We need a self-driving vacuum cleaner for carpets that offices, hotels and schools can leave to work on its own in the evening. They buy from our catalogue, usually one or two at a time, and their own cleaners look after them. I expect to sell 1,000 a year. It's a middle-priced product: cost matters, but a machine that gets stuck every night will come back to us. It should clean at least 300 mm in a pass, at 0.5 m/s, with 8 kPa of suction. Plan on two hours per charge at an average draw of 315 W, and let it hold at least 3 litres of dust. Cleaners must be able to empty it and swap the battery without tools.

It has to get through 500 mm gaps, pass under desk tops at 600 mm, and turn round on the spot in a 900 mm aisle. It'll meet door bars 8 mm high and ramps of 1:12, where it must stay put when the power goes. It mustn't drive down stairs. If it touches a person or a chair leg it has to notice and stop, and a standard 22 mm emergency stop button must cut all the drives even if the software hangs. Two people carry it between floors, so keep it under 32 kg. Our chargers are made for 25.2 V lithium batteries and give 4 A through an M16 push-pull plug, and it should be full again within ten hours.

We cut, bend, weld, machine, paint, wire and assemble in house. Outside we have the usual firms for castings, forgings, plastic and rubber parts, printed parts, springs, foam and circuit boards, so choose what suits the volume.

## Design

**What the building asks of it**

I design for 28 kg, or 275 N. The hard cases are the 8 mm door bar, the 900 mm aisle, a stop at the head of a stair, and the full 8 kPa on a blocked air path. I also allow for a 100 N slap on the stop button. Below, y runs rearward and z up from the floor.

**Turning and staying on the carpet**

| Choice | Taken | Alternative | Why it loses |
|---|---|---|---|
| Drive | two driven wheels at y 222, castors behind | driven axle at the tail, y 400 | front corner sweeps √(193² + 515²) = 550 mm, a 1,100 mm circle |
| Cleaning head | floats on two arms | brush fixed to the body | wheels on an 8 mm bar lift it 8 × 481/201 = 19 mm off the carpet |
| Brush motor | beside the brush, with a belt | in line with the brush | 376 mm inside the frame less a 78 mm motor leaves 298 mm, before bearings |

With the axle at y 222 the front corner sweeps about 390 mm, so the machine turns in about 780 mm.

The arms pivot at y 170, z 42, and swing from -11 to +7 degrees. With the wheels on an 8 mm bar the head drops to about -5 degrees, where the front of its sole meets the carpet, so it stays within its range. Two springs, pulling on levers that end 128 mm above the pivot, carry part of the head. I estimate 25 N left on its rollers, to be tested. A ski ahead of the sole, 11 mm high under its tip, lifts the head onto a bar.

The brush runs at 1,500 rpm through 14 and 42 tooth pulleys. Its belt takes up the left end, so the tufts reach from 183 mm right of centre to 166 mm left.

**Wheels that climb**

A 150 mm wheel on an 8 mm edge has a lever of √(75² - 67²) = 33.7 mm. With all the weight on two wheels, each needs 137 N × 33.7 mm = 4.6 N m. A 0.16 N m motor through 40:1 at 80% gives 5.1 N m. At 3,000 rpm it drives at 0.59 m/s.

The gearhead should carry torque only, so each wheel has its own 12 mm shaft in two 6001 bearings, 25 mm apart. The tyre's middle lies only 8 mm outside the outer bearing. A sideways scrub of 140 N at 75 mm radius, with 275 N on the wheel, gives 12.7 N m, or about 510 N at the inner bearing and 785 N at the outer. Their static rating is about 2.4 kN.

A 0.04 N m power-off brake on each motor gives 2 × 1.6 / 0.075 = 43 N at the floor. A 1:12 ramp pulls with 23 N.

**Touch, stairs and stop**

A bumper on two side guides can jam like a drawer when one corner is hit. This one's carrier slides and turns on a single middle guide. The other four sit in wide windows and hold it down, and the rear pair ends its 10 mm stroke. The two front switches open after 1.5 mm.

The battery sits low at the tail to load the castors. I estimate the centre of mass 35 mm behind the axle and 165 mm high, so braking must stay below 9.81 × 35/165 = 2.1 m/s² on the level, and below about 1.3 m/s² down a 1:12 ramp. From 0.5 m/s at 2 m/s² it stops in 63 mm, but that is too near a limit that rests on an estimate. The controller therefore holds the braking force to 28 × 1.5 = 42 N, which takes 83 mm on the level. Down a 1:12 ramp the same force leaves only 1.5 - 0.8 = 0.7 m/s². There a tilt sensor on the control board keeps the machine to 0.35 m/s, from which it stops in 88 mm. The front cliff sensors lead the rollers by 136 mm, which then leaves 0.11 s to react on the level, and more down the ramp. The tail sensors lead the reversing castors by 87 mm, so I limit reversing to 0.3 m/s, and to 0.25 m/s down a ramp.

The stop button's two contacts each drop one of two relays in series. That cuts all four motors and lets the brakes fall in, whatever the software does. A 100 N slap lands 171 mm ahead of the axle: 17.1 N m against the weight's 275 N × 35 mm = 9.6 N m, so the machine can nod onto the head's stops. Their strength and the control deck's bending still need sums.

**Air through a moving head**

A stretch hose follows the head up to a fixed riser. Air then passes a paper bag, a foam pre-filter, the blower and two exhaust filters. At 8 kPa the dust box's largest wall, 230 mm wide, 260 mm high and 3.5 mm thick, sees about 0.36 × 0.008 × 230² / 3.5² = 12 MPa, against a yield of about 40 MPa for ABS. Stress at the port holes, bowing and creep aren't shown, and must be worked out before the mould is cut. Foam seals are squeezed by about 30%.

**Frame, covers and how they are made**

At 1,000 a year a cast chassis would need its own tool and would be slow to change. Folded sheet needs none and takes clinch nuts. The visible covers have compound curves, bosses and openings, which repay moulds. The body narrows upward, so the shell leaves its mould easily.

| Pieces | Material | Process |
|---|---|---|
| Deck, trays, bulkhead | steel DC01, 2 mm | laser, bend, powder coat |
| Side plates, arms | steel DC01, 3 mm | laser, powder coat; arms also bent |
| Head frame, bumper carrier, board plate | aluminium 5052, 2 mm | laser, bend as needed; carrier anodised |
| Shell, lid, panels | ABS, 3 mm | injection moulding |
| Bumper | PC-ABS, 2.5 mm | injection moulding |
| Dust box, brush housing | ABS | injection moulding |
| Blower case | flame-retardant ABS | injection moulding |
| Wheel shafts | steel C45 | turned, bearing seats ground |
| Wheels | PA6-GF30 on an aluminium bush, TPU tyre | overmoulding |
| Brush tube and stubs | aluminium 6061 | sawn, turned |
| Sole, rollers, guides, bearing caps | acetal | injection moulding |
| Seals | foam | die cutting |

The moulds ask for draft, even walls and few slides. The carrier is not painted, because both its faces slide in guides.

**Bought parts and wiring**

I buy the gear motors, blower, battery, castors, bearings, belt, hoses, filters, scanner, camera and navigation computer. The 25.2 V, 30 Ah pack feeds a power board through a 25 A fuse. Four boards stand on one upright plate behind the nose. The head's cables hang in loops beside the hose, with slack for its whole swing, and leads pass deck and bulkhead through rubber grommets.

**Building and opening it**

Motors and axles go into the base tray first, then battery tray, wheels, bulkhead, deck and side plates. Boards, scanner and air system follow, then the finished head is pinned on. The shell comes down next, and its leads are plugged in from behind through the lid's opening. Lid, panels and battery close the job.

The dust box opens with four thumb screws under the lid, and the exhaust filters pull up by tabs. The battery slides out behind a panel with three thumb screws. Their heads are 20 mm high and stand out of their wells by at least 10 mm; plain ones of 9.5 mm would stand out by only 1 to 2 mm. Changing the brush needs tools, for four sole screws and two that tension the belt; whether the buyers' cleaners will do that must be asked.

**Check against the brief**

| Target | Verdict |
|---|---|
| 300 mm cleaned | met: 349 mm of tufts |
| 0.5 m/s | met: 0.59 m/s at rated motor speed |
| 8 kPa | rated at the blower; at the carpet to be tested |
| 2 h at 315 W | met until the battery has lost a sixth of its capacity: 25.2 × 30 / 315 = 2.4 h when new; a steady 16 A would leave 1.9 h |
| 3 litres | met by volume: 194 × 89 × 185 mm = 3.2 litres of the bag lie below the inlet, where a box 30 mm lower would leave 2.7; the filling is to be tested |
| No tools for dust and battery | dust: met, though four screws for a bag is slow; battery: met, with knobs that stand out at least 10 mm |
| 500 mm gap | met: 416 mm with the bumper's side play |
| 600 mm height | met: 511 mm over the stop button |
| 900 mm aisle | met as drawn: 780 mm; the bumper's soft face will add to it, and must keep it under 900 mm |
| 8 mm bars | torque suffices; grip and castors to be tested |
| Hold on 1:12 | met: 43 N against 23 N; climbing takes 23 × 0.075 / 2 = 0.9 N m a wheel, of 5.1 |
| Stairs | to be tested on dark carpet |
| Stop on touch | missed: only the bumper feels a touch; see below |
| Stop button cuts all drives | met: 22 mm button, two relays in series |
| 32 kg | 28 kg estimated; to be weighed; two straps of 400 N take 137 N each |
| Charge in 10 h | 30 / 4 = 7.5 h, plus the final taper; to be tested; the M16 push-pull socket has three contacts, to be matched to your plug |
| Middle price | not costed; parts and moulds must be, before release |
| Not stuck every night | not shown: needs trials over whole evenings among cables and chair feet |

The bumper's stroke is the main weakness. After the switch opens, 8.5 mm remain, enough to stop from at most 0.16 m/s on the brakes alone, before any delay. So the controller slows the machine to 0.1 m/s within 200 mm of anything that scanner or sonars see in its path; from that speed it stops in 3.3 mm on the level. Down a 1:12 ramp it would take 0.1² / (2 × 0.7) = 7.1 mm, which leaves only 0.014 s for any delay, so there it slows to 0.05 m/s and stops in 1.8 mm. Sideways the switch trips after 2.7 of 5 mm and leaves only 2.3 mm, so the turning speed near people has yet to be set. A foot that they miss is still hit at 0.5 m/s, so the bumper needs a soft face, as deep as tests of its push on a shin demand; it lengthens the machine. Touch is also felt only by the bumper, up to 117 mm high; the nose above it, the flanks and the tail have no switch. They need pressure-sensing strips that stop the wheels, at the price of more leads and cost. The brush also leaves 37 mm uncleaned along a wall on the left and 20 mm on the right.

Also still to be worked out are the depth of the soft face, and the run, thickness and leads of the strips. The model below has neither, and both must be in it before its release.

design.py (build123d, millimetres) builds the pieces and their assembly, and ends with product, the parts list, where each made piece names the folder of its shop programs. Its other words: bodies: what moves as one, the first standing still; joins: how the copies of a body hold; joints: a tree, each at 0 in the pose drawn; stops: copies that meet at the end of a range; couples: gears, screws, belts and cables; followers: pushed along until they touch; rolls: how it runs on the floor; springs: their two ends; cables: drawn only; order: each copy with the way it comes from, and how far; show: about six seconds of the product at work; along: threaded on before the wire is fixed; bends: pressed aside as the other moves; yearly: how many are made in a year; spec: the ratings, loads, sizes and flows of such a product; drives: what moves each axis. Part 1 of 5:

FILE: design.py
"""Autonomous carpet vacuum: a tall body on two driven wheels pushes a floating brush head.

x points to the robot's left, y to its rear, z up. Covers and frame are modelled where they stand.
"""
import math
from functools import cache

from build123d import *


# ---------------------------------------------------------------- covers
WALL = 3  # shell, lid and panels
THIN = 2.5  # head covers and air system
SEAM = 0.6
SKIN = [(10, 196.3, 214), (135, 195.4, 213), (260, 189, 208), (385, 173.2, 194.5), (510, 148, 173)]  # height, half width, tail radius
NOSE_Y, TAIL_Y = 136, 285  # centres of nose and tail
CORNER_R, EDGE_R, LID_EDGE_R = 30, 5, 2
TOP_Z, LID_Z, PANEL_Z, RIM_Z, SKIRT_Z = 499, 343, 245, 190, 36
LID_Y = (115, 130)  # the lid's front seam, at the top and at its foot
PANEL_Y = (159, 378)
PANEL_LIP_X, PANEL_CORNER_R, PANEL_EDGE_R = 184, 18, 2
TAIL_LAP, TAIL_LAP_T = 11, 2  # the shell runs on behind the tail cover
CAMERA_Z, LAMP_Z, EYE_D = 412, 346, 32
SONAR_X, SONAR_Z, SONAR_Y = 78, 217, -4
HORN_PLATE, HORN_PITCH, HORN_MOUTH, HORN_WALL = (70, 46), 22, 37, 1.5
TRANSDUCER_D, TRANSDUCER_L = 16, 12
LENS_W, LENS_Z, LENS_Y = 19, 453, 12
DISPLAY, DISPLAY_Y = (74, 32), 46
DISPLAY_HOLES = (84, 36)
STOP_AT, STOP_HOLE, STOP_TRAVEL = (70, 51), 22.3, 3
KEY_AT, KEY_PITCH = (-72, 55), 14
KEY_D, KEY_H = 12, 7.35  # the hole under each key; a switch with its play under the film
KEYS = [(KEY_AT[0] + KEY_PITCH * i, KEY_AT[1] + KEY_PITCH * j) for i, j in ((0, 0), (1, 0), (-1, 0), (0, 1), (0, -1))] + [(-96, 86)]
OVERLAY_T = 0.15  # a key clicks at 3 N
HINGE_PAD_Y, HINGE_PAD_W, HINGE_HOLES = 487.5, 58, 30
LID_GUSSETS, LID_GRIP = (-26.6, 0, 26.6), (195, 70, 14)  # x; middle y, length and height of the finger notch
VENTS = [(side * 62, z) for side in (-1, 1) for z in (258, 270, 282, 294)]
VENT = (52, 6)
UNDER_R, UNDER_Z, UNDER_END_Y, SCANNER_HOLE = 131, 154, 90, 42
GATE_POCKET, SHELL_GATE = (8, 0.8), (0, 95)  # across and deep: the stub of the shell's sprue lies sunk under the key film
SHUT_OFF = 3  # degrees that an opening's edge leans where the mould's halves shut on each other

# ---------------------------------------------------------------- frame
SHEET, PLATE = 2, 3
DECK_Z = 206  # top face
DECK_UNDER = DECK_Z - SHEET
DECK_FRONT_Y, DECK_HALF, DECK_TAIL_R = 38, 162, 194
POST_Y, POST_W, POST_DEPTH = HINGE_PAD_Y - WALL, 52, 26  # the hinge post, a channel: rear face, width, depth
SIDE_X = 168  # inner face of the side plates
TRAY_X, TRAY_Z, TRAY_Y, TRAY_FLANGE_X = 110, 34, (160, 284), 136
BAY_Z, BAY_Y, BAY_FLANGE_Y, BAY_WALL = 70, (352, 419), (300, 404), (104, 140)  # battery tray: underside, side bends, top flanges; half width and top of its front wall
BULKHEAD_Y = 141
BOARD_PLATE_Y, BOARD_PLATE_X = 92, 130
SENSOR_Y, SENSOR_TOP_Z = -4, 487
LIDAR_Y, LIDAR_Z, LIDAR_H, LIDAR_W = -12, 156, 70, 50
BOARD_T, BOARD_GAP = 1.6, 8

# ---------------------------------------------------------------- wheels
AXLE_Y, WHEEL_D, WHEEL_W, TRACK = 222, 150, 35, 290
AXLE_Z = WHEEL_D / 2
TYRE_T = 4.5
SHAFT_D, SHAFT_X = 12, (70, 162)
WHEEL_BEARING, WHEEL_BEARING_X = (12, 28, 8), (TRAY_X - SHEET, 133)  # 6001
HOUSING_D, HOUSING_FLANGE, HOUSING_END_X, HOUSING_BOLTS = 36, (64, 6), 143, 36
HUB_SPACER, HUB_BUSH, HUB_BOSS_D = (16, 3), 20, 28  # the bush across its flats
KEY, KEY_DEPTH, KEY_X = (14, 4, 4), 2.5, (88, 152)  # DIN 6885
GEAR_RATIO, MOTOR_RPM, MOTOR_NM = 40, 3000, 0.16
BRAKE_NM = 0.04
CASTOR_X, CASTOR_Y, CASTOR_D, CASTOR_TRAIL, CASTOR_HOLES = 60, 400, 50, 23, 48
BATTERY, BATTERY_Y = (219, 116, 119.5), 346  # far back, to load the castors; 0.5 of play at each side and above
BAY_STOP_Y, BATTERY_END_PLAY = BATTERY_Y - SHEET, 1  # to the rear panel's ribs
RAIL, RAIL_Y, RAIL_HOLES = (15, 104, 6), 402, (-38, 18)  # two under the battery and two over it
RAIL_X, RAIL_SINK = 98, 2  # the rails' screws are sunk this far
PLUG_BODY, PLUG_NOSE, PLUG_FLOAT, PLUG_HOLES = (34, 14, 22), (30, 10, 12), 1.5, 56  # the battery's connector
MOUNT = (8, 4.2, 6)  # its rubber mounts: hole, bore, length
STRAP, STRAP_Y, STRAP_TOP = (20, 2), (174, 314), 330  # carrying straps
MAGNET, MAGNET_AT, STRIKE = (16, 4.5), (90, 130), (20, 1)  # keep the lid shut

# ---------------------------------------------------------------- head
PIVOT_Y, PIVOT_Z, STOP_Z = 170, 42, 88
LIFT = (-11, 7)
ARM_X = 175  # inner face
PIVOT_D, BUSH_D, SLEEVE_L = 8, 10, 8.8
BUMPER_X, BUMPER_Y, BUMPER_Z, BUMPER_BROW_Z = 203, (-128, -1), (14, 117), 107
BUMPER_FLAT_X, BUMPER_SWEEP_R, BUMPER_CORNER_R = 100, 330, 14
NOTCH_X, NOTCH_DEPTH = 86, 35
BUMP_BACK, BUMP_SIDE, BUMP_TURN = 10, 5, 2  # either corner gives alone
HEAD_X, HEAD_Y, HEAD_Z = 197, (14, 79), 97  # head cover
HEAD_STEP_Y, HEAD_STEP_Z = 46, (24, 57)
ARM_COVER, ARM_COVER_X, ARM_COVER_Y, ARM_GAP = (88, 56, 39), 153, 42, 56
RATING_PLATE, RATING_AT = (54, 38), (27, 55)
STRUT_FOOT, STRUT_ANGLE, STRUT_L, STRUT_H, STRUT_X, STRUT_BOLTS = (46, 101), 32, 130, 24, (138, 165), (0, 24)
FRAME_X, FRAME_Y, FRAME_Z = 190, (-85, 75), 78  # head frame
SOLE_Z = (4, 7)
SOLE_SINK_D, SOLE_FLOAT = 6.8, 1  # its right screws stand in slots, so that the two mouldings may differ in length by this much each way
BRUSH_Y, BRUSH_D, BRUSH_X = -58, 60, (-183, 166)
BRUSH_Z = BRUSH_D / 2
CORE_D, CORE_WALL, CORE_BORE, CORE_X, PLUG_L = 35, 2.5, 31, (BRUSH_X[0], 162), 16  # the ends are bored H8
BRUSH_BEARING, BRUSH_BEARING_X, CAP_W = (8, 22, 7), 184, 27  # 608
IDLE_BEARING_X, WAVE_SPRING = 179, (21.5, 17, 1.5)  # the idle bearing floats in the tube's mouth on a spring: outer, bore, room
STRIPS, STRIP_TWIST, STRIP_SCREWS = 3, 120, (28, 175, 322)
BELT_PITCH, BELT_W, BELT_TEETH, BELT_CENTRES, PULLEY_TEETH = 3, 9, 75, 69.2, (42, 14)  # HTD 3M
PULLEY_X, PULLEY_HUB_L, PULLEY_FACE, PULLEY_FLANGE_T = 165.3, 5, 10.3, 1.2
BRUSH_MOTOR_X, BRUSH_MOTOR_Z, BRUSH_MOTOR_HOLES = 162, 50, 29
BRUSH_MOTOR_Y = BRUSH_Y + math.sqrt(BELT_CENTRES**2 - (BRUSH_MOTOR_Z - BRUSH_Z) ** 2)
ROLLER_Y, ROLLER_D, ROLLER_W, ROLLER_PIN = 30, 30, 14, 6
GUIDE_D, GUIDE_FLANGE, GUIDE_NECK_L, GUIDE_WASHER = 8, (16, 1.5), 2.3, (16, 4.3, 1.2)
GUIDE_PIVOT, GUIDE_STOP, GUIDE_FRONT = (0, -56), (134, -12), (120, -99)  # the carrier slides and turns on the first; a pair of each of the others holds it down
CARRIER_Z = FRAME_Z + GUIDE_FLANGE[1]
CARRIER_TOP = CARRIER_Z + SHEET

# ---------------------------------------------------------------- air path
BORE, PIPE_D, HOSE_D, HOSE_BORE, HOSE_R = 32, 35, 38, 33, 40  # hoses are stretched over the pipes
INTAKE_Z, INTAKE_END_Y = 45, 8
RISER_Y, RISER_Z = BOARD_PLATE_Y + SHEET + 20.3, (150, 345)
PORT_Z, PORT_OUT, PORT_IN = 418, 22, 16  # high, so that 3.2 litres of the bag lie below the inlet
BOX, BOX_Y, BOX_RIM, BOX_WALL = (230, 140, 260), 250, 9, 3.5
BOX_TOP = DECK_Z + BOX[2]
GASKET_T, GASKET_GAP = 4, 2.8
BLOWER_Y, BLOWER_D, BLOWER_H, RING = 392, 110, 118, (68, 40, 12)
TUB, TUB_R, TUB_TOP, CAP_TOP = (130, 122), 16, 300, 346
FILTER, FILTER_FRAME, FILTER_SEAL = (86, 11, 91), 7, (5, 3.5)  # an exhaust filter on each flank of the tub; its foam seal, free and squeezed
RING_SQUEEZE, SEAL_T, SEAL_GAP = 3.5, 3, 2.1  # foam rings; foam seal of the blower case
CAP_FOOT = TUB_TOP + SEAL_GAP
PAD, PAD_DROP = (124, 116, 11), 25  # the pre-filter; its middle under the port

X, Y, Z = Vector(1, 0, 0), Vector(0, 1, 0), Vector(0, 0, 1)
SIDES = (1, -1)
UP = (Align.CENTER, Align.CENTER, Align.MIN)
DOWN = (Align.CENTER, Align.CENTER, Align.MAX)
CLEAR = {2: 2.4, 2.2: 2.5, 2.9: 3.4, 3: 3.4, 3.5: 4, 4: 4.5, 5: 5.5}  # clearance holes
PILOT = {2.2: 1.7, 2.9: 2.3, 3.5: 2.8}  # for thread-forming screws
INSERT_HOLE = {3: 4, 4: 5}
CLINCH = {3: (4.2, 6.3, 1.5), 4: (5.4, 7.9, 2), 5: (6.4, 8.7, 2)}  # hole, body diameter, height


def tan(degrees):
    return math.tan(math.radians(degrees))


def about_pivot(radius, degrees):
    """A point (y, z) of an arm, at an angle from the rear."""
    return PIVOT_Y + radius * math.cos(math.radians(degrees)), PIVOT_Z + radius * math.sin(math.radians(degrees))


def seat(point, way, across=None):
    """A place whose z points along way; for a screw, out of its head."""
    return Location(Plane(origin=point, z_dir=way, x_dir=across or (Y if abs(Vector(way).X) > 0.9 else X)))


def sunk(seats, depth):
    return [s * Pos(0, 0, -depth) for s in seats]


def along_strut(run, x):
    a = math.radians(STRUT_ANGLE)
    return Vector(x, STRUT_FOOT[0] + run * math.cos(a), STRUT_FOOT[1] + run * math.sin(a))


# ---------------------------------------------------------------- screw seats
SIDE_OUT = SIDE_X + PLATE
PANEL_SCREWS = [seat((s * (SIDE_OUT + THIN), y, z), X * s) for s in SIDES for y, z in ((175, 193), (319, 193), (332, 74))]
SHELL_SCREW_AT, SHELL_STANDOFF, STANDOFF_D = (135, 203), 17, {3: 4.2, 4: 7.1}
SHELL_SCREWS = [seat((s * (SIDE_OUT + SHELL_STANDOFF + WALL), *SHELL_SCREW_AT), X * s) for s in SIDES]
REAR_SCREWS = [seat((x, HINGE_PAD_Y, z), Y) for x, z in ((0, 225), (36, 57), (-36, 57))]
HINGE_SCREWS = [seat((s * HINGE_HOLES / 2, HINGE_PAD_Y + 6, LID_Z - HINGE_HOLES / 2), Y) for s in SIDES]
LID_SCREWS = [seat((s * HINGE_HOLES / 2, HINGE_PAD_Y + 6, LID_Z + HINGE_HOLES / 2), Y) for s in SIDES]
UNDER_SCREWS = [seat((s * x, y, DECK_UNDER - THIN), -Z) for s in SIDES for x, y in ((113, 48), (138, 76))]
DISPLAY_Z, KEY_BOARD_Z = TOP_Z - 8, TOP_Z - KEY_H  # faces of the bosses
DISPLAY_SCREWS = [seat((s * DISPLAY_HOLES[0] / 2, DISPLAY_Y + t * DISPLAY_HOLES[1] / 2, DISPLAY_Z - BOARD_T), -Z) for s in SIDES for t in SIDES]
KEY_BOARD, KEY_BOARD_AT, KEY_BOARD_HOLES = (58, 68), (-77, 68), (48, 58)
KEY_BOARD_SCREWS = [seat((KEY_BOARD_AT[0] + s * KEY_BOARD_HOLES[0] / 2, KEY_BOARD_AT[1] + t * KEY_BOARD_HOLES[1] / 2, KEY_BOARD_Z - BOARD_T), -Z) for s in SIDES for t in SIDES]
SENSOR_SCREWS = [seat((s * 14, 11, SENSOR_TOP_Z - SHEET), -Z) for s in SIDES]
SONAR_BOARD_Y = SONAR_Y + TRANSDUCER_L
SONAR_SCREWS = [seat((s * SONAR_X, SONAR_BOARD_Y + BOARD_T, SONAR_Z + t * 14), Y) for s in SIDES for t in SIDES]
DECK_SCREW_X = 125
TRAY_SCREWS = [seat((s * DECK_SCREW_X, 270, DECK_Z), Z) for s in SIDES]
BAY_SCREWS = [seat((s * DECK_SCREW_X, 390, DECK_Z), Z) for s in SIDES]
TRAY_STRAP_SCREWS, BAY_STRAP_SCREWS = ([seat((s * DECK_SCREW_X, y, DECK_Z + STRAP[1]), Z) for s in SIDES] for y in STRAP_Y)
LAP_SCREWS = [seat((s * (TRAY_X + SHEET), 273, z), X * s) for s in SIDES for z in (118, 176)]
BULKHEAD_TOP_SCREWS = [seat((s * 57, 158, DECK_Z), Z) for s in SIDES]
BULKHEAD_FOOT_SCREWS = [seat((s * 70, 172, TRAY_Z), -Z) for s in SIDES]
SIDE_TOP_SCREWS = [seat((s * SIDE_OUT, y, 187), X * s) for s in SIDES for y in (205, 280)]
SIDE_FOOT_SCREWS = [seat((s * SIDE_OUT, 127, 58), X * s) for s in SIDES]
HOUSING_SCREWS = [seat((s * (TRAY_X + HOUSING_FLANGE[1]), AXLE_Y + u * HOUSING_BOLTS / 2, AXLE_Z + v * HOUSING_BOLTS / 2), X * s) for s in SIDES for u in SIDES for v in SIDES]
CASTOR_SCREWS = [seat((s * CASTOR_X + u * CASTOR_HOLES / 2, CASTOR_Y + v * CASTOR_HOLES / 2, BAY_Z - 2), -Z) for s in SIDES for u in SIDES for v in SIDES]
LOWER_RAILS = [seat((s * RAIL_X, RAIL_Y, BAY_Z + SHEET), Z) for s in SIDES]
UPPER_RAILS = [seat((s * RAIL_X, RAIL_Y, DECK_UNDER), -Z, -X) for s in SIDES]
RAIL_SCREWS, UPPER_RAIL_SCREWS = ([rail * Pos(0, y, RAIL[2] - RAIL_SINK) for rail in rails for y in RAIL_HOLES] for rails in (LOWER_RAILS, UPPER_RAILS))
PLUG_Z, SMALL_WASHER = 120, (9, 3.2, 0.8)
PLUG_SCREWS = [seat((s * PLUG_HOLES / 2, BAY_STOP_Y - MOUNT[2] - SMALL_WASHER[2], PLUG_Z), -Y) for s in SIDES]
MAGNET_SCREWS = [seat((*MAGNET_AT, TOP_Z - WALL - STRIKE[1] - 0.5), Z)]
MAGNET_Z = TOP_Z - WALL - STRIKE[1] - MAGNET[1]
BOARD_PLATE_SCREWS = [seat((x, 78, DECK_Z + SHEET), Z) for x in (-100, 0, 100)]
BOARDS = {"power": ((-63, 284), (112, 116)), "drive": ((63, 280), (112, 100)), "control": ((-63, 390), (112, 80)), "computer": ((63, 385), (100, 72))}  # middle x, z; size
BOARD_EDGE = 5  # screws from the edges
BOARD_Y = BOARD_PLATE_Y - BOARD_GAP
BOARD_SCREWS = {name: [seat((x + s * (w / 2 - BOARD_EDGE), BOARD_Y - BOARD_T, z + t * (h / 2 - BOARD_EDGE)), -Y) for s in SIDES for t in SIDES] for name, ((x, z), (w, h)) in BOARDS.items()}
CLIP_Z, CLIP_REACH = (250, 300), 25
CLIP_SCREWS = [seat((-CLIP_REACH, BOARD_PLATE_Y + SHEET + 2, z), Y) for z in CLIP_Z]
SCANNER_FOOT_SCREWS = [seat((s * 16, 53, DECK_Z + PLATE), Z) for s in SIDES]
LIDAR_SCREWS = [seat((s * 20, LIDAR_Y + t * 20, LIDAR_Z + LIDAR_H + PLATE), Z) for s in SIDES for t in SIDES]
BOX_SCREWS = [seat((s * 85, BOX_Y + t * 45, DECK_Z + BOX_WALL), Z) for s in SIDES for t in SIDES]
COVER_SCREW_X, COVER_SCREW_Y = 88, BOX[1] / 2 + 16
COVER_SCREWS = [seat((s * COVER_SCREW_X, BOX_Y + t * COVER_SCREW_Y, BOX_TOP + GASKET_GAP + WALL), Z) for s in SIDES for t in SIDES]
TUB_SCREWS = [seat((s * 44, BLOWER_Y + t * 30, DECK_Z + THIN), Z) for s in SIDES for t in SIDES]
CAP_SCREWS = [seat((s * 68, BLOWER_Y + t * 57, CAP_FOOT + THIN), Z) for s in SIDES for t in SIDES]
CAMERA_SCREWS = [seat((s * 12, SENSOR_Y + SHEET, CAMERA_Z), Y) for s in SIDES]
LAMP_SCREWS = [seat((s * 7, SENSOR_Y + SHEET, LAMP_Z), Y) for s in SIDES]
INDICATOR_BOARD, INDICATOR_Z, INDICATOR_GAP = (40, 26), 466, 4
INDICATOR_SCREWS = [seat((s * 15, SENSOR_Y - INDICATOR_GAP - BOARD_T, INDICATOR_Z - 2), -Y) for s in SIDES]
PIVOT_SCREWS = [seat((s * (SIDE_OUT + SLEEVE_L + 1.2), PIVOT_Y, z), X * s) for s in SIDES for z in (PIVOT_Z, STOP_Z)]
ARM_SCREWS = [seat((s * 158, y, FRAME_Z + PLATE), Z) for s in SIDES for y in (38, 66)]
STRUT_SCREWS = [seat(along_strut(run, s * (ARM_X + PLATE)), X * s) for s in SIDES for run in STRUT_BOLTS]
TROUGH_SCREWS = [seat((s * 158, BRUSH_Y + t * 12, FRAME_Z), Z) for s in SIDES for t in SIDES]
SOLE_SCREWS = [seat((s * x, BRUSH_Y + t * 42, SOLE_Z[0]), -Z) for s in SIDES for x, t in ((160, 1), (125, -1))]
MOTOR_PLATE_SCREWS = [seat((x, y, FRAME_Z), Z) for x, y in ((173, 1), (180, 8.5))]  # a key reaches both between bumper and head cover
BRUSH_MOTOR_SCREWS = [seat((BRUSH_MOTOR_X + SHEET, BRUSH_MOTOR_Y + t * BRUSH_MOTOR_HOLES / 2, BRUSH_MOTOR_Z), X) for t in SIDES]
ROLLER_SCREWS = [seat((s * FRAME_X, ROLLER_Y, ROLLER_D / 2), X * s) for s in SIDES]
GUIDE_L = GUIDE_FLANGE[1] + GUIDE_NECK_L
CARRIER_SCREWS = [seat((*at, FRAME_Z + GUIDE_L + GUIDE_WASHER[2]), Z) for at in [(s * x, y) for x, y in (GUIDE_STOP, GUIDE_FRONT) for s in SIDES] + [GUIDE_PIVOT]]
BUMPER_BOSS_Z = CARRIER_TOP + GUIDE_FLANGE[1]
BUMPER_SCREWS = [seat((s * x, y, BUMPER_BOSS_Z - GUIDE_L - 1), -Z) for s in SIDES for x, y in ((72, -13), (88, -107))]
HUB_SCREWS = [seat((s * ((TRACK + WHEEL_W) / 2 + 1.2), AXLE_Y, AXLE_Z), X * s) for s in SIDES]
HEAD_COVER_SCREWS = [seat((s * 68, y, FRAME_Z - SHEET), -Z) for s in SIDES for y in (28, 64)]
ARM_COVER_SCREWS = [seat((s * ARM_COVER_X + t * 34, ARM_COVER_Y, HEAD_Z - THIN), -Z) for s in SIDES for t in SIDES]
# Cliff sensors: the front pair leads the rollers by 136, the tail pair leads the reversing castors by 87, and the side pair the reversing wheels by 130
CLIFF_HOLES, FRONT_CLIFF = 37, (156, -106)
FRONT_CLIFFS = [seat((s * FRONT_CLIFF[0], FRONT_CLIFF[1], CARRIER_Z), -Z) for s in SIDES]
SIDE_CLIFFS = [seat((s * 148, 352, DECK_UNDER), -Z, Y) for s in SIDES]
TAIL_CLIFFS = [seat((s * 70, 464, BAY_Z), -Z) for s in SIDES]
FRONT_CLIFF_SCREWS, SIDE_CLIFF_SCREWS, TAIL_CLIFF_SCREWS = ([c * Pos(t * CLIFF_HOLES / 2, 0, 1.5) for c in cliffs for t in SIDES] for cliffs in (FRONT_CLIFFS, SIDE_CLIFFS, TAIL_CLIFFS))
CHARGE_SOCKET_AT, MAIN_SWITCH_AT = ((s * 131, BAY_Y[1] + 2 * SHEET, 140) for s in SIDES)
HEAD_BOARD, HEAD_BOARD_AT, HEAD_BOARD_HOLES, HEAD_BOARD_GAP = (60, 42), (-122, 12), (50, 32), 4
HEAD_BOARD_SCREWS = [seat((HEAD_BOARD_AT[0] + s * HEAD_BOARD_HOLES[0] / 2, HEAD_BOARD_AT[1] + t * HEAD_BOARD_HOLES[1] / 2, FRAME_Z - SHEET - HEAD_BOARD_GAP - BOARD_T), -Z) for s in SIDES for t in SIDES]

# Microswitches lie on a broad side. The crown of the hinged lever stands 16 from the holes when free, trips at 13.3 and bottoms at 10.2.
# Front, lid and head switches are held pressed, and open when their cam moves away
SWITCH, SWITCH_HOLES, SWITCH_TIP = (19.8, 10.2, 6.4), 9.5, 6  # case; the lever's crown along it
LEVER_FREE, LEVER_HELD, LEVER_CROWN_R, LEVER_L, LEVER_PIVOT = 16, 11.8, 2.4, 13.6, (-7.5, 7.8)
CARRIER_WING_Y, CAM_D = -48, 8
SIDE_CAMS = [(s * 44, -100) for s in SIDES]
LID_CAM = (BOARD_PLATE_X + SWITCH[2] / 2, 140, 462)
ARM_CAM_R, ARM_CAM_AT, SWITCH_SPACER = 92, 75, 2  # the lever rides on a land round the pivot, at this angle
ARM_CAM_RAMP, ARM_CAM_FALL = (-7.5, -12.5), 5  # and trails down a ramp, which it never leaves; it trips at -9.5 degrees


def switch_place(middle, lever, tip):
    """A switch whose lever faces one way, with its free end toward tip."""
    return seat(middle, Vector(tip).cross(lever), tip)


FRONT_SWITCHES = [switch_place((s * 134, CARRIER_WING_Y - LEVER_HELD, FRAME_Z + SWITCH[2] / 2), Y, X * s) for s in SIDES]
SIDE_SWITCHES = [switch_place((x - s * (CAM_D / 2 + LEVER_FREE), y - SWITCH_TIP, CARRIER_TOP + SWITCH[2] / 2), X * s, Y) for s, (x, y) in zip(SIDES, SIDE_CAMS)]
LID_SWITCH = switch_place((LID_CAM[0], LID_CAM[1] - SWITCH_TIP, LID_CAM[2] - LEVER_HELD), Z, Y)
CAM_OUT = Vector(0, *about_pivot(1, ARM_CAM_AT)) - Vector(0, PIVOT_Y, PIVOT_Z)
HEAD_SWITCH = switch_place((-SIDE_OUT - SWITCH_SPACER - SWITCH[2] / 2, *about_pivot(ARM_CAM_R + LEVER_HELD, ARM_CAM_AT)), -CAM_OUT, CAM_OUT.cross(X)) * Pos(-SWITCH_TIP, 0)
SWITCHES = {  # place, the body that carries it, its cam, and where its lever stands at rest
    **{f"{word} front switch": (place, "head", "Carrier-1", LEVER_HELD) for word, place in zip(("left", "right"), FRONT_SWITCHES)},
    **{f"{word} side switch": (place, "carrier", "Bumper-1", LEVER_FREE) for word, place in zip(("left", "right"), SIDE_SWITCHES)},
    "lid switch": (LID_SWITCH, "frame", "Lid-1", LEVER_HELD),
    "head switch": (HEAD_SWITCH, "frame", "Right arm-1", LEVER_HELD),
}


def switch_screws(switches, way):
    return [seat((s * Pos(t * SWITCH_HOLES / 2, 0, 0)).position + way * SWITCH[2] / 2, way) for s in switches for t in SIDES]


FRONT_SWITCH_SCREWS, SIDE_SWITCH_SCREWS = switch_screws(FRONT_SWITCHES, Z), switch_screws(SIDE_SWITCHES, Z)
LID_SWITCH_SCREWS, HEAD_SWITCH_SCREWS = switch_screws([LID_SWITCH], X), switch_screws([HEAD_SWITCH], -X)

# Springs hook over posts of 3 mm.
HOOK_D, HOOK_Z, POST_L = 3, 87, 16
BACK_HOOKS = [((s * 52, -76), (s * 52, -34)) for s in SIDES]  # on the frame, on the carrier
SIDE_HOOKS = [((s * 120, -36), (s * 162, -36)) for s in SIDES]  # on the carrier, on the bumper
LIFT_SPRING_X, LIFT_ANCHOR_Y = 124, 246
LIFT_HOOK = along_strut(STRUT_L, LIFT_SPRING_X)
STRUT_POSTS = [seat(along_strut(STRUT_L, s * STRUT_X[0]), -X * s) for s in SIDES]
TRAY_POSTS = [seat((s * TRAY_X, LIFT_ANCHOR_Y, LIFT_HOOK.Z), X * s) for s in SIDES]
BUMPER_POSTS = [seat((*on_bumper, HOOK_Z + POST_L - 4), -Z) for _, on_bumper in SIDE_HOOKS]
FRAME_STUDS = [seat((*on_frame, FRAME_Z - SHEET), Z) for on_frame, _ in BACK_HOOKS]
CARRIER_STUDS = [seat((*at, CARRIER_Z), Z) for at in [pair[1] for pair in BACK_HOOKS] + [pair[0] for pair in SIDE_HOOKS]]

STUD_NUTS = [Pos(s.position.X, s.position.Y, HOOK_Z + 3.5) for s in FRAME_STUDS + CARRIER_STUDS]  # keep the loops on

# Sockets on each board, from its middle
SOCKETS = {
    "power": {"battery": (19, -50), "switch": (-49.5, -6), "charge": (-36, -50), "pack": (38, -50), "drive": (46, -2), "blower": (49, -23), "brush": (46, 24),
              "left brake": (27, 3), "right brake": (19, 3), "scanner": (-38, 52), "stop": (14, 52), "control": (-16, 52), "computer": (32, 50)},
    "drive": {"supply": (-48, -10), "right motor": (-19, -42), "left motor": (19, -42), "right sensors": (-49, 18), "left sensors": (49, 18), "control": (-12, 44)},
    "control": {"head": (-33, -34), "power": (0, -34), "side cliff left": (24, -34), "tail cliff left": (36, -34), "side cliff right": (-50, -16), "tail cliff right": (-50, -4),
                "head switch": (-50, 10), "drive": (50, -14), "computer": (50, 4), "lid switch": (50, 18),
                "keys": (-35, 34), "display": (-21, 34), "sonar right": (-7, 34), "lamp": (5, 34), "indicator": (15, 34), "sonar left": (27, 34)},
    "head": {"front right": (-16, 15), "side right": (-7, 15), "side left": (2, 15), "front left": (11, 15), "cliff right": (22, 6), "cliff left": (22, -4), "control": (0, -14)},
    "key": {"control": (16, 17)},
    "sonar": {"control": (-12, 13)},
    "indicator": {"control": (7, -5.5)},
}

# Cable ways
GROMMET_HOLE, GROMMET_X, GROMMET_Y, GROMMET_Z = 20, (44, 78), 53, 176
DECK_GROMMETS = [seat((s * x, GROMMET_Y, DECK_Z - SHEET / 2), Z) for s in SIDES for x in GROMMET_X]
BULKHEAD_GROMMETS = [seat((s * x, BULKHEAD_Y + SHEET / 2, GROMMET_Z), -Y) for s in SIDES for x in GROMMET_X]
SIDE_GROMMET_HOLE, SIDE_GROMMET_AT = 16, (149, 312)
SIDE_GROMMETS = [seat((s * SIDE_GROMMET_AT[0], SIDE_GROMMET_AT[1], DECK_Z - SHEET / 2), Z) for s in SIDES]
SWITCH_GROMMET, SWITCH_LEAD_Y, SWITCH_LEAD_X = (8, 6), -75, 7  # hole and bore; the bumper switches' leads drop through head frame and carrier
FRAME_GROMMETS = [seat((s.position.X, SWITCH_LEAD_Y, FRAME_Z - SHEET / 2), Z) for s in FRONT_SWITCHES]
CARRIER_GROMMETS = [seat((s * SWITCH_LEAD_X, SIDE_SWITCHES[0].position.Y, CARRIER_Z + SHEET / 2), Z) for s in SIDES]
LEAD_D, LEAD_CLIP_WALL, LEAD_CLIP_REACH, LOOP_X = 5, 1.2, 9, 30
BLOWER_LEAD_D = 6
BLOWER_LEAD = (-38, TUB_TOP - BLOWER_LEAD_D / 2)  # x and z in the tub's rear wall
# The shell's leads hang from a clamp, behind the board plate; with the lid open, a hand plugs them in through these windows
LEAD_CLAMP, LEAD_CLAMP_AT, LEAD_CLAMP_WALL = (36, 12, 4), (-18, 106), 1.5
PLUG_WINDOWS, PLUG_WINDOW_H = [(-66, 424, 80), (-49, 330, 32), (46, 402, 32)], 32  # x, z and width: behind control board, power board and computer
HEAD_CLIPS = [seat((s * LOOP_X, 62, FRAME_Z - SHEET), -Z, X * s) for s in SIDES]  # the loops to the head hang between these
BULKHEAD_CLIPS = [seat((s * LOOP_X, BULKHEAD_Y, 128), -Y, X * s) for s in SIDES]  # and these
PLATE_CLIPS = [seat((s * BOARD_PLATE_X, BOARD_PLATE_Y + 12, z), X * s, Z) for s, z in ((1, 228), (-1, 250), (-1, 298))]  # charge, main switch and blower leads
HEAD_CLIP_SCREWS, BULKHEAD_CLIP_SCREWS, PLATE_CLIP_SCREWS = ([c * Pos(LEAD_CLIP_REACH, 0, 2) for c in clips] for clips in (HEAD_CLIPS, BULKHEAD_CLIPS, PLATE_CLIPS))


# ================================================================ features shared by many pieces
def drill(seats, d, depth=14):
    """Cuts a round hole from each seat inward."""
    with Locations(*sunk(seats, -0.5)):
        Cylinder(d / 2, depth + 0.5, align=DOWN, mode=Mode.SUBTRACT)


def pegs(seats, d, length, draft=0.5):
    """Cones that are d across at each seat and reach inward; a negative draft narrows them."""
    with BuildPart() as cones:
        with Locations(*seats):
            Cone(d / 2 + length * tan(draft), d / 2, length, align=DOWN)
    return cones.part


def block(x, y, z):
    with BuildPart() as box:
        with Locations((x[0], y[0], z[0])):
            Box(x[1] - x[0], y[1] - y[0], z[1] - z[0], align=Align.MIN)
    return box.part


def drafted_box(size, radius, at, height, draft=1, edge=0):
    """A box that is size at the point at, and narrows from there over height, upward or downward; edge rounds its far end."""
    with BuildPart() as box:
        for rise in (0, height):
            less = abs(rise) * tan(draft)
            with BuildSketch(Plane.XY.offset(at[2] + rise)):
                with Locations(at[:2]):
                    RectangleRounded(size[0] - 2 * less, size[1] - 2 * less, radius)
        loft(ruled=True)
        if edge:
            fillet(box.faces().sort_by(Axis.Z)[-1 if height > 0 else 0].edges(), edge)
    return box.part


def levels(part, z):
    """The flat faces of a part at this height."""
    return part.faces().filter_by(Plane.XY).filter_by_position(Axis.Z, z - 0.001, z + 0.001)


def level(part, z):
    return levels(part, z).sort_by(SortBy.AREA)[-1]


def roots(face):
    """The edges along which walls rise out of a flat face."""
    return [edge for wire in face.inner_wires() for edge in wire.edges()]


def rib(a, b, z, height, t=1.4):
    """A web between two points of the plan that hangs down to z, where it is t thick."""
    with BuildPart() as web:
        with BuildSketch(Plane.XY.offset(z)):
            SlotCenterPoint((Vector(a) + Vector(b)) / 2, b, t)
        extrude(amount=height, taper=-0.55)
    return web.part


def mirrored(piece):
    with BuildPart() as other:
        add(mirror(piece, Plane.YZ, mode=Mode.PRIVATE))
    return other.part


# ================================================================ body covers
def plan(z, half, tail, corner):
    """The body seen from above: a round nose, straight flanks and a round tail."""
    y = TAIL_Y + math.sqrt((tail - corner) ** 2 - (half - corner) ** 2)
    grow = tail / (tail - corner)
    joint = ((half - corner) * grow, TAIL_Y + (y - TAIL_Y) * grow)
    with BuildSketch(Plane.XY.offset(z)) as outline:
        with BuildLine():
            ThreePointArc((-half, NOSE_Y), (0, NOSE_Y - half), (half, NOSE_Y))
            Line((half, NOSE_Y), (half, y))
            RadiusArc((half, y), joint, -corner)
            ThreePointArc(joint, (0, TAIL_Y + tail), (-joint[0], joint[1]))
            RadiusArc((-joint[0], joint[1]), (-half, y), -corner)
            Line((-half, y), (-half, NOSE_Y))
        make_face()
    return outline.sketch


@cache
def skin(inset=0, edge=EDGE_R):
    """The body's outer shape as one solid, or what lies inset under its surface."""
    with BuildPart() as body:
        loft([plan(z, half - inset, tail - inset, CORNER_R - inset) for z, half, tail in SKIN])
        split(bisect_by=Plane.XY.offset(TOP_Z - inset), keep=Keep.BOTTOM)
        fillet(body.faces().sort_by(Axis.Z)[-1].edges(), max(edge - inset, 1))
    return body.part


@cache
def padded_skin(inset=0):
    """The skin with the lid's crisper edge, and on its tail the flat pad of the hinge."""
    with BuildPart() as body:
        add(skin(inset, LID_EDGE_R))
        for z, less in ((PANEL_Z + 10, -2), (LID_Z + 30 - inset, 0)):
            with BuildSketch(Plane.XY.offset(z)):
                with Locations((0, HINGE_PAD_Y - inset)):
                    Trapezoid(HINGE_PAD_W - 2 * (inset + less - 30 * tan(SHUT_OFF)), 30, 90 - SHUT_OFF, align=(Align.CENTER, Align.MAX))
        loft(ruled=True)
    return body.part


@cache
def lid_zone(gap):
    """All that lies behind and above the lid's seam."""
    with BuildPart() as zone:
        with BuildSketch(Plane.YZ) as side:
            lean = (LID_Y[1] - LID_Y[0]) / (TOP_Z - LID_Z)
            Polygon((LID_Y[1] + gap, LID_Z + gap), (600, LID_Z + gap), (600, TOP_Z + 100), (LID_Y[0] - 100 * lean + gap, TOP_Z + 100), align=None)
            fillet(side.vertices().group_by(Axis.Y)[0].sort_by(Axis.X)[0], 14 - gap)
        extrude(amount=300, both=True)
    return zone.part


@cache
def under_rim():
    """All that lies under the shell's stepped rim."""
    with BuildPart() as zone:
        with BuildSketch(Plane.YZ):
            Polygon((-200, 0), (600, 0), (600, PANEL_Z), (PANEL_Y[0] + 0.9, PANEL_Z), (PANEL_Y[0] - 0.2, RIM_Z), (-200, RIM_Z), align=None)
        extrude(amount=300, both=True)
    return zone.part


def horn_outline(side, grow, draft=1):
    """The oblong of a sonar insert, drawn along y through the nose."""
    with BuildPart() as oblong:
        for y, more in ((-90, 50 * tan(draft)), (10, -50 * tan(draft))):
            with BuildSketch(Plane.XZ.offset(-y)):
                with Locations((side * SONAR_X, SONAR_Z)):
                    SlotOverall(HORN_PLATE[0] + 2 * (grow + more), HORN_PLATE[1] + 2 * (grow + more))
        loft(ruled=True)
    return oblong.part


@cache
def nose_openings():
    """Camera, lamp, indicator window and the stepped seats of the sonar inserts."""
    with BuildPart() as cuts:
        add(pegs([seat((0, -90, z), -Y) for z in (CAMERA_Z, LAMP_Z)], EYE_D + 1.7, 70, -1))
        add(block((-6, 6), (-90, -8), (LENS_Z + 5, LENS_Z + 33)))
        for s in SIDES:
            add(horn_outline(s, -1.8))
            add(horn_outline(s, SEAM) - skin(HORN_WALL + 0.2))  # the seam has room for the stub of the insert's gate
    return cuts.part


@cache
def behind_seam(past=0):
    """All that lies behind the tail cover's seam, which leans for draft."""
    y = PANEL_Y[1] + past
    with BuildPart() as zone:
        with BuildSketch(Plane.YZ):
            Polygon((y + PANEL_Z * tan(1), 0), (600, 0), (600, 600), (y - (600 - PANEL_Z) * tan(1), 600), align=None)
        extrude(amount=300, both=True)
    return zone.part


@cache
def tail_openings():
    """Exhaust slots and the hinge's screw holes."""
    with BuildPart() as cuts:
        with BuildSketch(Plane.XZ.offset(-455)):
            with Locations(*VENTS):
                SlotOverall(*VENT)
        extrude(amount=-75, taper=-0.7)
        add(pegs(sunk(HINGE_SCREWS, -35), CLEAR[5] + 0.75, 47, -0.5))
    return cuts.part


@cache
def make_tail_cover():
    """Bonded onto the shell's laps."""
    with BuildPart() as cover:
        add((padded_skin() - padded_skin(WALL) - lid_zone(0) - under_rim()) & behind_seam(0.1))
        add(tail_openings(), mode=Mode.SUBTRACT)
    return cover.part


DECK_BOSSES = [(DISPLAY_SCREWS, BOARD_T, 2.2, DISPLAY_Z), (KEY_BOARD_SCREWS, BOARD_T, 2.2, KEY_BOARD_Z), (SENSOR_SCREWS, SHEET, 2.9, SENSOR_TOP_Z)]


def standoff_pad(side):
    """A rib inside the flank on which the standoff bears."""
    face, z = SIDE_OUT + SHELL_STANDOFF, SHELL_SCREW_AT[1]
    with BuildPart() as pad:
        with BuildSketch(Plane.XZ.offset(-SHELL_SCREW_AT[0])):
            Polygon(*[(side * x, h) for x, h in ((face + 0.1, z - 6), (face + 3.5, z - 6), (face + 1, z + 45), (face - 0.35, z + 45))][::side], align=None)
        extrude(amount=5.5, both=True)
    return pad.part


@cache
def make_shell():
    with BuildPart() as shell:
        walls = skin() - skin(WALL) - behind_seam()
        laps = (skin(WALL - 1) - skin(WALL + TAIL_LAP_T) - (behind_seam() - skin(WALL + 0.1))) & (behind_seam(-TAIL_LAP) - behind_seam(TAIL_LAP))
        add(walls + laps - lid_zone(0) - under_rim())
        bosses = [(sunk(screws, grip), d, TOP_Z - WALL - z) for screws, grip, d, z in DECK_BOSSES]
        gate_pocket = pegs([seat((*SHELL_GATE, TOP_Z), Z)], *GATE_POCKET, -30)
        add([*(pegs(faces, 2.3 * d, rise + 0.5) for faces, d, rise in bosses), *(standoff_pad(s) for s in SIDES)])
        add([*(pegs(faces, PILOT[d], rise + 0.8, -0.3) for faces, d, rise in bosses), nose_openings(), shell_screw_holes(), gate_pocket], mode=Mode.SUBTRACT)
        with BuildSketch(Plane.XY.offset(TOP_Z)):
            with Locations((0, DISPLAY_Y)):
                RectangleRounded(DISPLAY[0] + 0.6, DISPLAY[1] + 0.6, 0.5)
            with Locations(STOP_AT):
                Circle(STOP_HOLE / 2)
            with Locations(*KEYS):
                Circle(KEY_D / 2)
        extrude(amount=-WALL, mode=Mode.SUBTRACT)
    return shell.part


@cache
def shell_screw_holes():
    """Each flank has a spot face and a hole for the screw into its standoff."""
    with BuildPart() as cuts:
        add(pegs(sunk(SHELL_SCREWS, -35), 9.4, 35, -1))
        add(pegs(sunk(SHELL_SCREWS, -1), CLEAR[4] + 0.1, 7, -0.5))
    return cuts.part


@cache
def lid_grip():
    """A finger notch in the lid's right edge."""
    y, length, height = LID_GRIP
    return drafted_box((60, length), 3, (-SKIN[3][1], y, LID_Z - 1), height + 1, 5)


@cache
def make_lid():
    x, y, z = LID_CAM
    with BuildPart() as lid:
        add((padded_skin() - padded_skin(WALL)) & lid_zone(SEAM))
        webs = [rib((at, HINGE_PAD_Y - 20), (at, HINGE_PAD_Y), LID_Z + 2, 125, 1.5) for at in LID_GUSSETS]  # carry the hinge's moment
        webs.append(rib((x - 3, y), (x + 30, y), z, TOP_Z - z, 2.6))  # presses the lid switch
        add([web & padded_skin(WALL - 1) for web in webs])
        add(lid_grip(), mode=Mode.SUBTRACT)
        drill(LID_SCREWS, CLEAR[5])
    return lid.part


def panel_outline(inset, top=0):
    """A side panel seen from the side, drawn outward with draft."""
    with BuildPart() as prism:
        with BuildSketch(Plane.YZ.offset(PANEL_LIP_X - bool(inset))) as side:
            front, low, high = PANEL_Y[0] + inset, SKIRT_Z + inset, PANEL_Z - 0.1 - inset
            Polygon((front, low), (PANEL_Y[1] + 30, low), (PANEL_Y[1] + 30, high), (front + 1.1, high), (front, RIM_Z), align=None)
            fillet(side.vertices().group_by(Axis.Y)[0].sort_by(Axis.X)[0], PANEL_CORNER_R - inset)
        extrude(amount=16, taper=0.7)
    return prism.part


PANEL_END = Plane(origin=(PANEL_LIP_X + 4, PANEL_Y[1], 0), z_dir=(-tan(SHUT_OFF), -1, 0))


def panel_hollow():
    """What the mould's core takes out of a side panel."""
    with BuildPart() as hollow:
        add(skin(WALL) & panel_outline(THIN))
        split(bisect_by=PANEL_END.offset(-0.1), keep=Keep.TOP)
        floor = hollow.edges().filter_by(lambda edge: edge.bounding_box().min.X > PANEL_LIP_X - 0.5 and edge.center().Y < PANEL_Y[1] - 2)
        fillet([edge for edge in floor if edge.bounding_box().size.Z < 1 or edge.center().Y < PANEL_Y[0] + PANEL_CORNER_R], THIN / 2)  # top, front and foot
    return hollow.part


@cache
def make_side_panel_left():
    seats = PANEL_SCREWS[:3]
    with BuildPart() as panel:
        add(skin() & panel_outline(0))
        split(bisect_by=PANEL_END, keep=Keep.TOP)
        outer = panel.edges().filter_by(lambda edge: edge.bounding_box().min.X > PANEL_LIP_X + 1)
        fillet([edge for edge in outer if edge.center().Z < SKIRT_Z + 1 or edge.center().Y < PANEL_Y[0] + PANEL_CORNER_R], PANEL_EDGE_R)  # front and foot
        add(panel_hollow(), mode=Mode.SUBTRACT)
        add(pegs([s * Rot(180, 0, 0) * Pos(0, 0, THIN) for s in seats], 14.5, 30, 1.5) & skin(1))  # wells for the screws
        fillet(roots(max(panel.faces(), key=lambda face: len(face.inner_wires()))), THIN / 2)
        add(pegs([s * Rot(180, 0, 0) for s in seats], 10, 30, 1.5), mode=Mode.SUBTRACT)
        drill(seats, CLEAR[4], 4)
    return panel.part


@cache
def make_side_panel_right():
    return mirrored(make_side_panel_left())


def rear_outline():
    """The rear panel seen from behind, drawn outward with draft."""
    with BuildPart() as prism:
        with BuildSketch(Plane.XZ.offset(-PANEL_Y[1] - SEAM)):
            with Locations((0, SKIRT_Z)):
                Rectangle(420, PANEL_Z - 0.1 - SKIRT_Z, align=(Align.CENTER, Align.MIN))
        extrude(amount=-130, taper=0.3)
    return prism.part


REAR_WELLS = [s * Rot(180, 0, 0) for s in REAR_SCREWS]
REAR_HOLES, REAR_HOLE_D = [seat((x, y + 50, z), Y) for x, y, z in (MAIN_SWITCH_AT, CHARGE_SOCKET_AT)], 36


@cache
def make_rear_panel():
    """Comes off by three thumb screws, and holds the battery in."""
    with BuildPart() as panel:
        add((skin() - skin(WALL)) & rear_outline())
        add(pegs(sunk(REAR_WELLS, -WALL), 29, 20, 2) & skin(1))
        add(pegs(REAR_WELLS, 24, 20, 2), mode=Mode.SUBTRACT)
        drill(REAR_SCREWS, CLEAR[4], 4)
        for s in SIDES:  # ribs that keep the battery on its connector
            add(battery_rib(s) & skin(1))
        add(pegs(REAR_HOLES, REAR_HOLE_D, 48, -1), mode=Mode.SUBTRACT)
    return panel.part


def battery_rib(side):
    with BuildPart() as rib:
        with BuildSketch(Plane.XZ.offset(-BATTERY_Y - BATTERY[1] - BATTERY_END_PLAY)):
            with Locations((side * 92, 140)):
                Rectangle(1.5, 50)
        extrude(amount=-35, taper=-0.5)
    return rib.part


def bulge(inset):
    """The round belly under the nose, or what lies inset under its surface."""
    with BuildPart() as belly:
        with BuildSketch(Plane.YZ) as half:
            with Locations((NOSE_Y, 0)):
                top = RIM_Z + (3 if inset else 0)
                Polygon((0, UNDER_Z + inset), (UNDER_R - 5 - inset, UNDER_Z + inset), (UNDER_R - inset, top), (0, top), align=None)
            fillet(half.vertices().group_by(Axis.Y)[0].sort_by(Axis.X)[-1], 6 - inset)
        revolve(axis=Axis((0, NOSE_Y, 0), Z))
    return belly.part


UNDER_END = Plane(origin=(0, UNDER_END_Y, RIM_Z), z_dir=(0, -1, tan(SHUT_OFF)))
UNDER_RIM_R, UNDER_RIM_Z = 188.5, RIM_Z - 1.5
UNDER_WELLS = [s * Rot(180, 0, 0) for s in UNDER_SCREWS]


def scanner_way(grow=0):
    return pegs([seat((0, LIDAR_Y, RIM_Z + 3), Z)], SCANNER_HOLE + 2 * grow, 36 + grow, 1)


def under_cover_holes():
    """Wells for its screws, and the scanner's opening."""
    return pegs(UNDER_WELLS, 9, 14, 1) + scanner_way()


@cache
def make_under_cover():
    """Closes the nose from below; its bulge stands behind the scanner's field."""
    with BuildPart() as cover:
        with Locations((0, NOSE_Y, UNDER_RIM_Z)):
            Cylinder(UNDER_RIM_R, THIN, align=UP)
        add(bulge(0))
        fillet(roots(level(cover.part, UNDER_RIM_Z)), THIN / 2)
        add(bulge(THIN) - scanner_way(THIN), mode=Mode.SUBTRACT)  # the wall runs on behind the scanner
        split(bisect_by=UNDER_END, keep=Keep.TOP)
        add(pegs(sunk(UNDER_WELLS, -THIN), 13.5, DECK_UNDER - RIM_Z, 1))
        fillet([edge for edge in roots(level(cover.part, UNDER_RIM_Z + THIN)) if edge.length < 50], THIN / 2)
        add(under_cover_holes(), mode=Mode.SUBTRACT)
        drill(UNDER_SCREWS, CLEAR[4], 4)
    return cover.part


def horn_cones(side, grow, past):
    """Two cones from the transducers' faces out through the nose."""
    with BuildPart() as cones:
        for t in SIDES:
            x = side * SONAR_X + t * HORN_PITCH / 2
            depth = SONAR_Y - NOSE_Y + math.sqrt(192**2 - x**2)
            slope = (HORN_MOUTH - TRANSDUCER_D) / 2 / (depth + 4)
            with Locations(seat((x, SONAR_Y + past, SONAR_Z), -Y, Z * -1)):
                Cone(TRANSDUCER_D / 2 + 0.2 + grow - slope * past, TRANSDUCER_D / 2 + 0.2 + grow + slope * 60, 60 + past, align=UP)
    return cones.part

@cache
def make_horn_left():
    with BuildPart() as horn:
        add((skin() - skin(HORN_WALL)) & horn_outline(1, 0))
        faces = sunk(SONAR_SCREWS[:2], BOARD_T)  # bosses for the board, on a web between the cones
        with BuildSketch(Plane.XZ.offset(-SONAR_Y), mode=Mode.PRIVATE) as web:
            with Locations((SONAR_X, SONAR_Z)):
                Rectangle(3.6, 28)
        backing = horn_cones(1, HORN_WALL, 2) + pegs(faces, 4.6, 55, 0.6) + extrude(web.sketch, 45, taper=-0.6, mode=Mode.PRIVATE)
        add(backing & skin(0.7) & horn_outline(1, -2.1, -1))
        drill(faces, PILOT[2.2], 7)
        add(horn_cones(1, 0, 0), mode=Mode.SUBTRACT)
        drill([seat((SONAR_X + t * HORN_PITCH / 2, SONAR_Y + 2, SONAR_Z), Y) for t in SIDES], TRANSDUCER_D + 0.4, 2)
    return horn.part


@cache
def make_horn_right():
    return mirrored(make_horn_left())


def lens_outline():
    with BuildPart() as prism:
        with BuildSketch(Plane.XY.offset(LENS_Z)):
            with Locations((0, LENS_Y + 0.5)):
                Rectangle(LENS_W + 0.6, 60, align=(Align.CENTER, Align.MAX))
        extrude(amount=55, taper=0.7)
    return prism.part


@cache
def make_indicator_lens():
    """A translucent strap over the brow."""
    with BuildPart() as lens:
        add(skin(-3.1) - skin(-0.1))
        add(lens_outline(), mode=Mode.INTERSECT)
    return lens.part


LAMP_FACE_Y = -33
BEZEL_PROFILE = [(10.05, -4), (12, -4), (12.2, 0), (15.6, 6), (15.7, 9), (14.4, 9), (10.1, 1)]


@cache
def make_lamp_bezel():
    """A white funnel, flush with the nose, round the lamp's lens."""
    with BuildPart() as bezel:
        with BuildSketch(Plane.XZ):
            Polygon(*BEZEL_PROFILE, align=None)
        revolve(axis=Axis.Z)
    return bezel.part


@cache
def make_overlay():
    """The key film on the control deck."""
    with BuildPart() as film:
        with BuildSketch(Plane.XY.offset(TOP_Z)) as outline:
            with Locations((0, NOSE_Y)):
                Circle(143)
            with Locations((0, LID_Y[0] - 4)):
                Rectangle(300, 200, align=(Align.CENTER, Align.MIN), mode=Mode.SUBTRACT)
            fillet(outline.vertices(), 4)
            with Locations((0, LENS_Y + 1)):
                Rectangle(LENS_W + 2, 30, align=(Align.CENTER, Align.MAX), mode=Mode.SUBTRACT)
            with Locations((0, DISPLAY_Y)):
                Rectangle(*DISPLAY, mode=Mode.SUBTRACT)
            with Locations(STOP_AT):
                Circle(STOP_HOLE / 2, mode=Mode.SUBTRACT)
        extrude(amount=OVERLAY_T)
    return film.part


# ================================================================ head covers
def bumper_plan(z, inset):
    half, front, corner, sweep_r = BUMPER_X - inset, BUMPER_Y[0] + inset, BUMPER_CORNER_R - inset, BUMPER_SWEEP_R - inset
    turn = math.asin((half - corner - BUMPER_FLAT_X) / (sweep_r - corner))
    joint = (BUMPER_FLAT_X + sweep_r * math.sin(turn), front + sweep_r * (1 - math.cos(turn)))
    flank = (half, joint[1] + corner * math.cos(turn))
    with BuildSketch(Plane.XY.offset(z)) as outline:
        with BuildLine():
            Line((0, front), (BUMPER_FLAT_X, front))
            RadiusArc((BUMPER_FLAT_X, front), joint, -sweep_r)
            RadiusArc(joint, flank, -corner)
            Polyline(flank, (half, 20), (0, 20))
            mirror(about=Plane.YZ)
        make_face()
    return outline.sketch


@cache
def bumper_body(inset=0):
    """The bumper's outer shape, with its crowned top, running on past its rear edge."""
    with BuildPart() as body:
        extrude(bumper_plan(BUMPER_Z[0] - 2 * bool(inset), inset), amount=110, taper=0.8, dir=Z)
        with BuildSketch(Plane.YZ):
            with BuildLine():
                crown = ThreePointArc((BUMPER_Y[0] - 10, BUMPER_BROW_Z - 1.3 - inset), (-66, 114 - inset), (30, BUMPER_Z[1] + 0.2 - inset))
                Polyline(crown @ 1, (30, 0), (BUMPER_Y[0] - 10, 0), crown @ 0)
            make_face()
        extrude(amount=220, both=True, mode=Mode.INTERSECT)
        fillet([e for e in body.faces().sort_by(Axis.Z)[-1].edges() if e.center().Y < 10], 5.5 - inset)
    return body.part


@cache
def behind_bumper():
    """All that lies behind the bumper's notched rear edge."""
    with BuildPart() as zone:
        for z, lean in ((0, 2), (130, -0.2)):
            with BuildSketch(Plane.XY.offset(z)):
                y = BUMPER_Y[1] + lean
                with BuildLine():
                    Spline((-NOTCH_X, y), (0, y - NOTCH_DEPTH), (NOTCH_X, y), tangents=((1, 0), (1, 0)))
                    Polyline((NOTCH_X, y), (260, y), (260, 60), (-260, 60), (-260, y), (-NOTCH_X, y))
                make_face()
        loft(ruled=True)
    return zone.part


@cache
def make_bumper():
    bosses = sunk(BUMPER_SCREWS, GUIDE_L + 1)
    cams = [seat((x, y, CARRIER_TOP + 1), -Z) for x, y in SIDE_CAMS]
    with BuildPart() as bumper:
        add(bumper_body() - bumper_body(THIN) - behind_bumper())
        add((pegs(bosses + BUMPER_POSTS, 8.5, 40) + pegs(cams, CAM_D, 40)) & bumper_body(1))
        for s, cam, rear, front in zip(SIDES, SIDE_CAMS, BUMPER_SCREWS[::2], BUMPER_SCREWS[1::2]):  # ribs brace the bosses against a knock
            rear, front = ((boss.position.X, boss.position.Y) for boss in (rear, front))
            for a, b in ((rear, front), (front, (front[0], BUMPER_Y[0])), (cam, front), (rear, (rear[0] + s * 26, rear[1]))):
                add(rib(a, b, CARRIER_TOP + 7, 30) & bumper_body(1))
        add(pegs(sunk(bosses + BUMPER_POSTS, 5) + cams, 4.6, 40, -0.7) & bumper_body(THIN - 0.3), mode=Mode.SUBTRACT)
        drill(bosses + BUMPER_POSTS, INSERT_HOLE[4], 6)
    return bumper.part


@cache
def head_cover_body(inset=0):
    size = (2 * (HEAD_X + 0.3 - inset), HEAD_Y[1] - HEAD_Y[0] - 2 * inset)
    with BuildPart() as body:
        add(drafted_box(size, 4 - inset, (0, sum(HEAD_Y) / 2, HEAD_STEP_Z[0] - bool(inset)), HEAD_Z - inset - HEAD_STEP_Z[0] + bool(inset), 0.6, edge=inset / 2))
    return body.part


@cache
def under_head_cover():
    """All that lies under the head cover's stepped rim."""
    with BuildPart() as zone:
        with BuildSketch(Plane.YZ):
            Polygon((-50, -20), (150, -20), (150, HEAD_STEP_Z[1]), (HEAD_STEP_Y + 1, HEAD_STEP_Z[1]), (HEAD_STEP_Y - 1, HEAD_STEP_Z[0]), (-50, HEAD_STEP_Z[0]), align=None)
        extrude(amount=250, both=True)
        with BuildSketch(Plane.XZ):
            top, foot = (FRAME_X + 0.5 + drop * tan(SHUT_OFF) for drop in (0, FRAME_Z + 20))
            Polygon((-foot, -20), (foot, -20), (top, FRAME_Z), (-top, FRAME_Z), align=None)
        extrude(amount=150, both=True)
    return zone.part


def arm_gaps():
    """The openings through which the arms and struts leave the head cover."""
    gap = drafted_box((ARM_GAP + 1, 82), 3, (ARM_COVER_X + 2, 66, FRAME_Z + 30), -40, SHUT_OFF)
    return gap + mirrored(gap)


@cache
def make_head_cover():
    with BuildPart() as cover:
        add(head_cover_body() - head_cover_body(THIN) - under_head_cover())
        faces = sunk(HEAD_COVER_SCREWS, SHEET)
        add(pegs(faces, 7, HEAD_Z - FRAME_Z - 2))
        add(pegs(faces, PILOT[3.5], HEAD_Z - FRAME_Z - THIN, -0.3), mode=Mode.SUBTRACT)
        add(arm_gaps(), mode=Mode.SUBTRACT)
        drill(ARM_COVER_SCREWS, CLEAR[2.9], THIN + 1)
    return cover.part


@cache
def arm_cover_body(inset=0):
    w, d, h = ARM_COVER
    with BuildPart() as body:
        add(drafted_box((w + 1 - 2 * inset, d + 1 - 2 * inset), 3 - inset, (0, 0, -bool(inset)), h - inset + bool(inset), 1.5, edge=0.9 if inset else 1.5))
    return body.part


@cache
def arm_cover_mouth():
    with BuildPart() as mouth:
        with BuildSketch(Plane.XZ.offset(-ARM_COVER[1] / 2 + 5)):
            foot = ARM_GAP / 2 + (ARM_COVER[2] + 3) * tan(SHUT_OFF)
            Polygon((-foot, -5), (foot, -5), (ARM_GAP / 2, ARM_COVER[2] - 2), (-ARM_GAP / 2, ARM_COVER[2] - 2), align=None)
        extrude(amount=-60)
    return mouth.part


@cache
def make_arm_cover():
    faces = [seat((s.position.X - ARM_COVER_X, 0, 0), -Z) for s in ARM_COVER_SCREWS[:2]]
    with BuildPart() as cover:
        add(arm_cover_body() - arm_cover_body(2) - arm_cover_mouth())
        add(pegs(faces, 5.6, ARM_COVER[2] - 1.5))
        add(pegs(faces, PILOT[2.9], 12, -0.3), mode=Mode.SUBTRACT)
    return cover.part


@cache
def make_rating_plate():
    with BuildPart() as plate:
        with BuildSketch():
            RectangleRounded(*RATING_PLATE, 1)
        extrude(amount=1)
    return plate.part
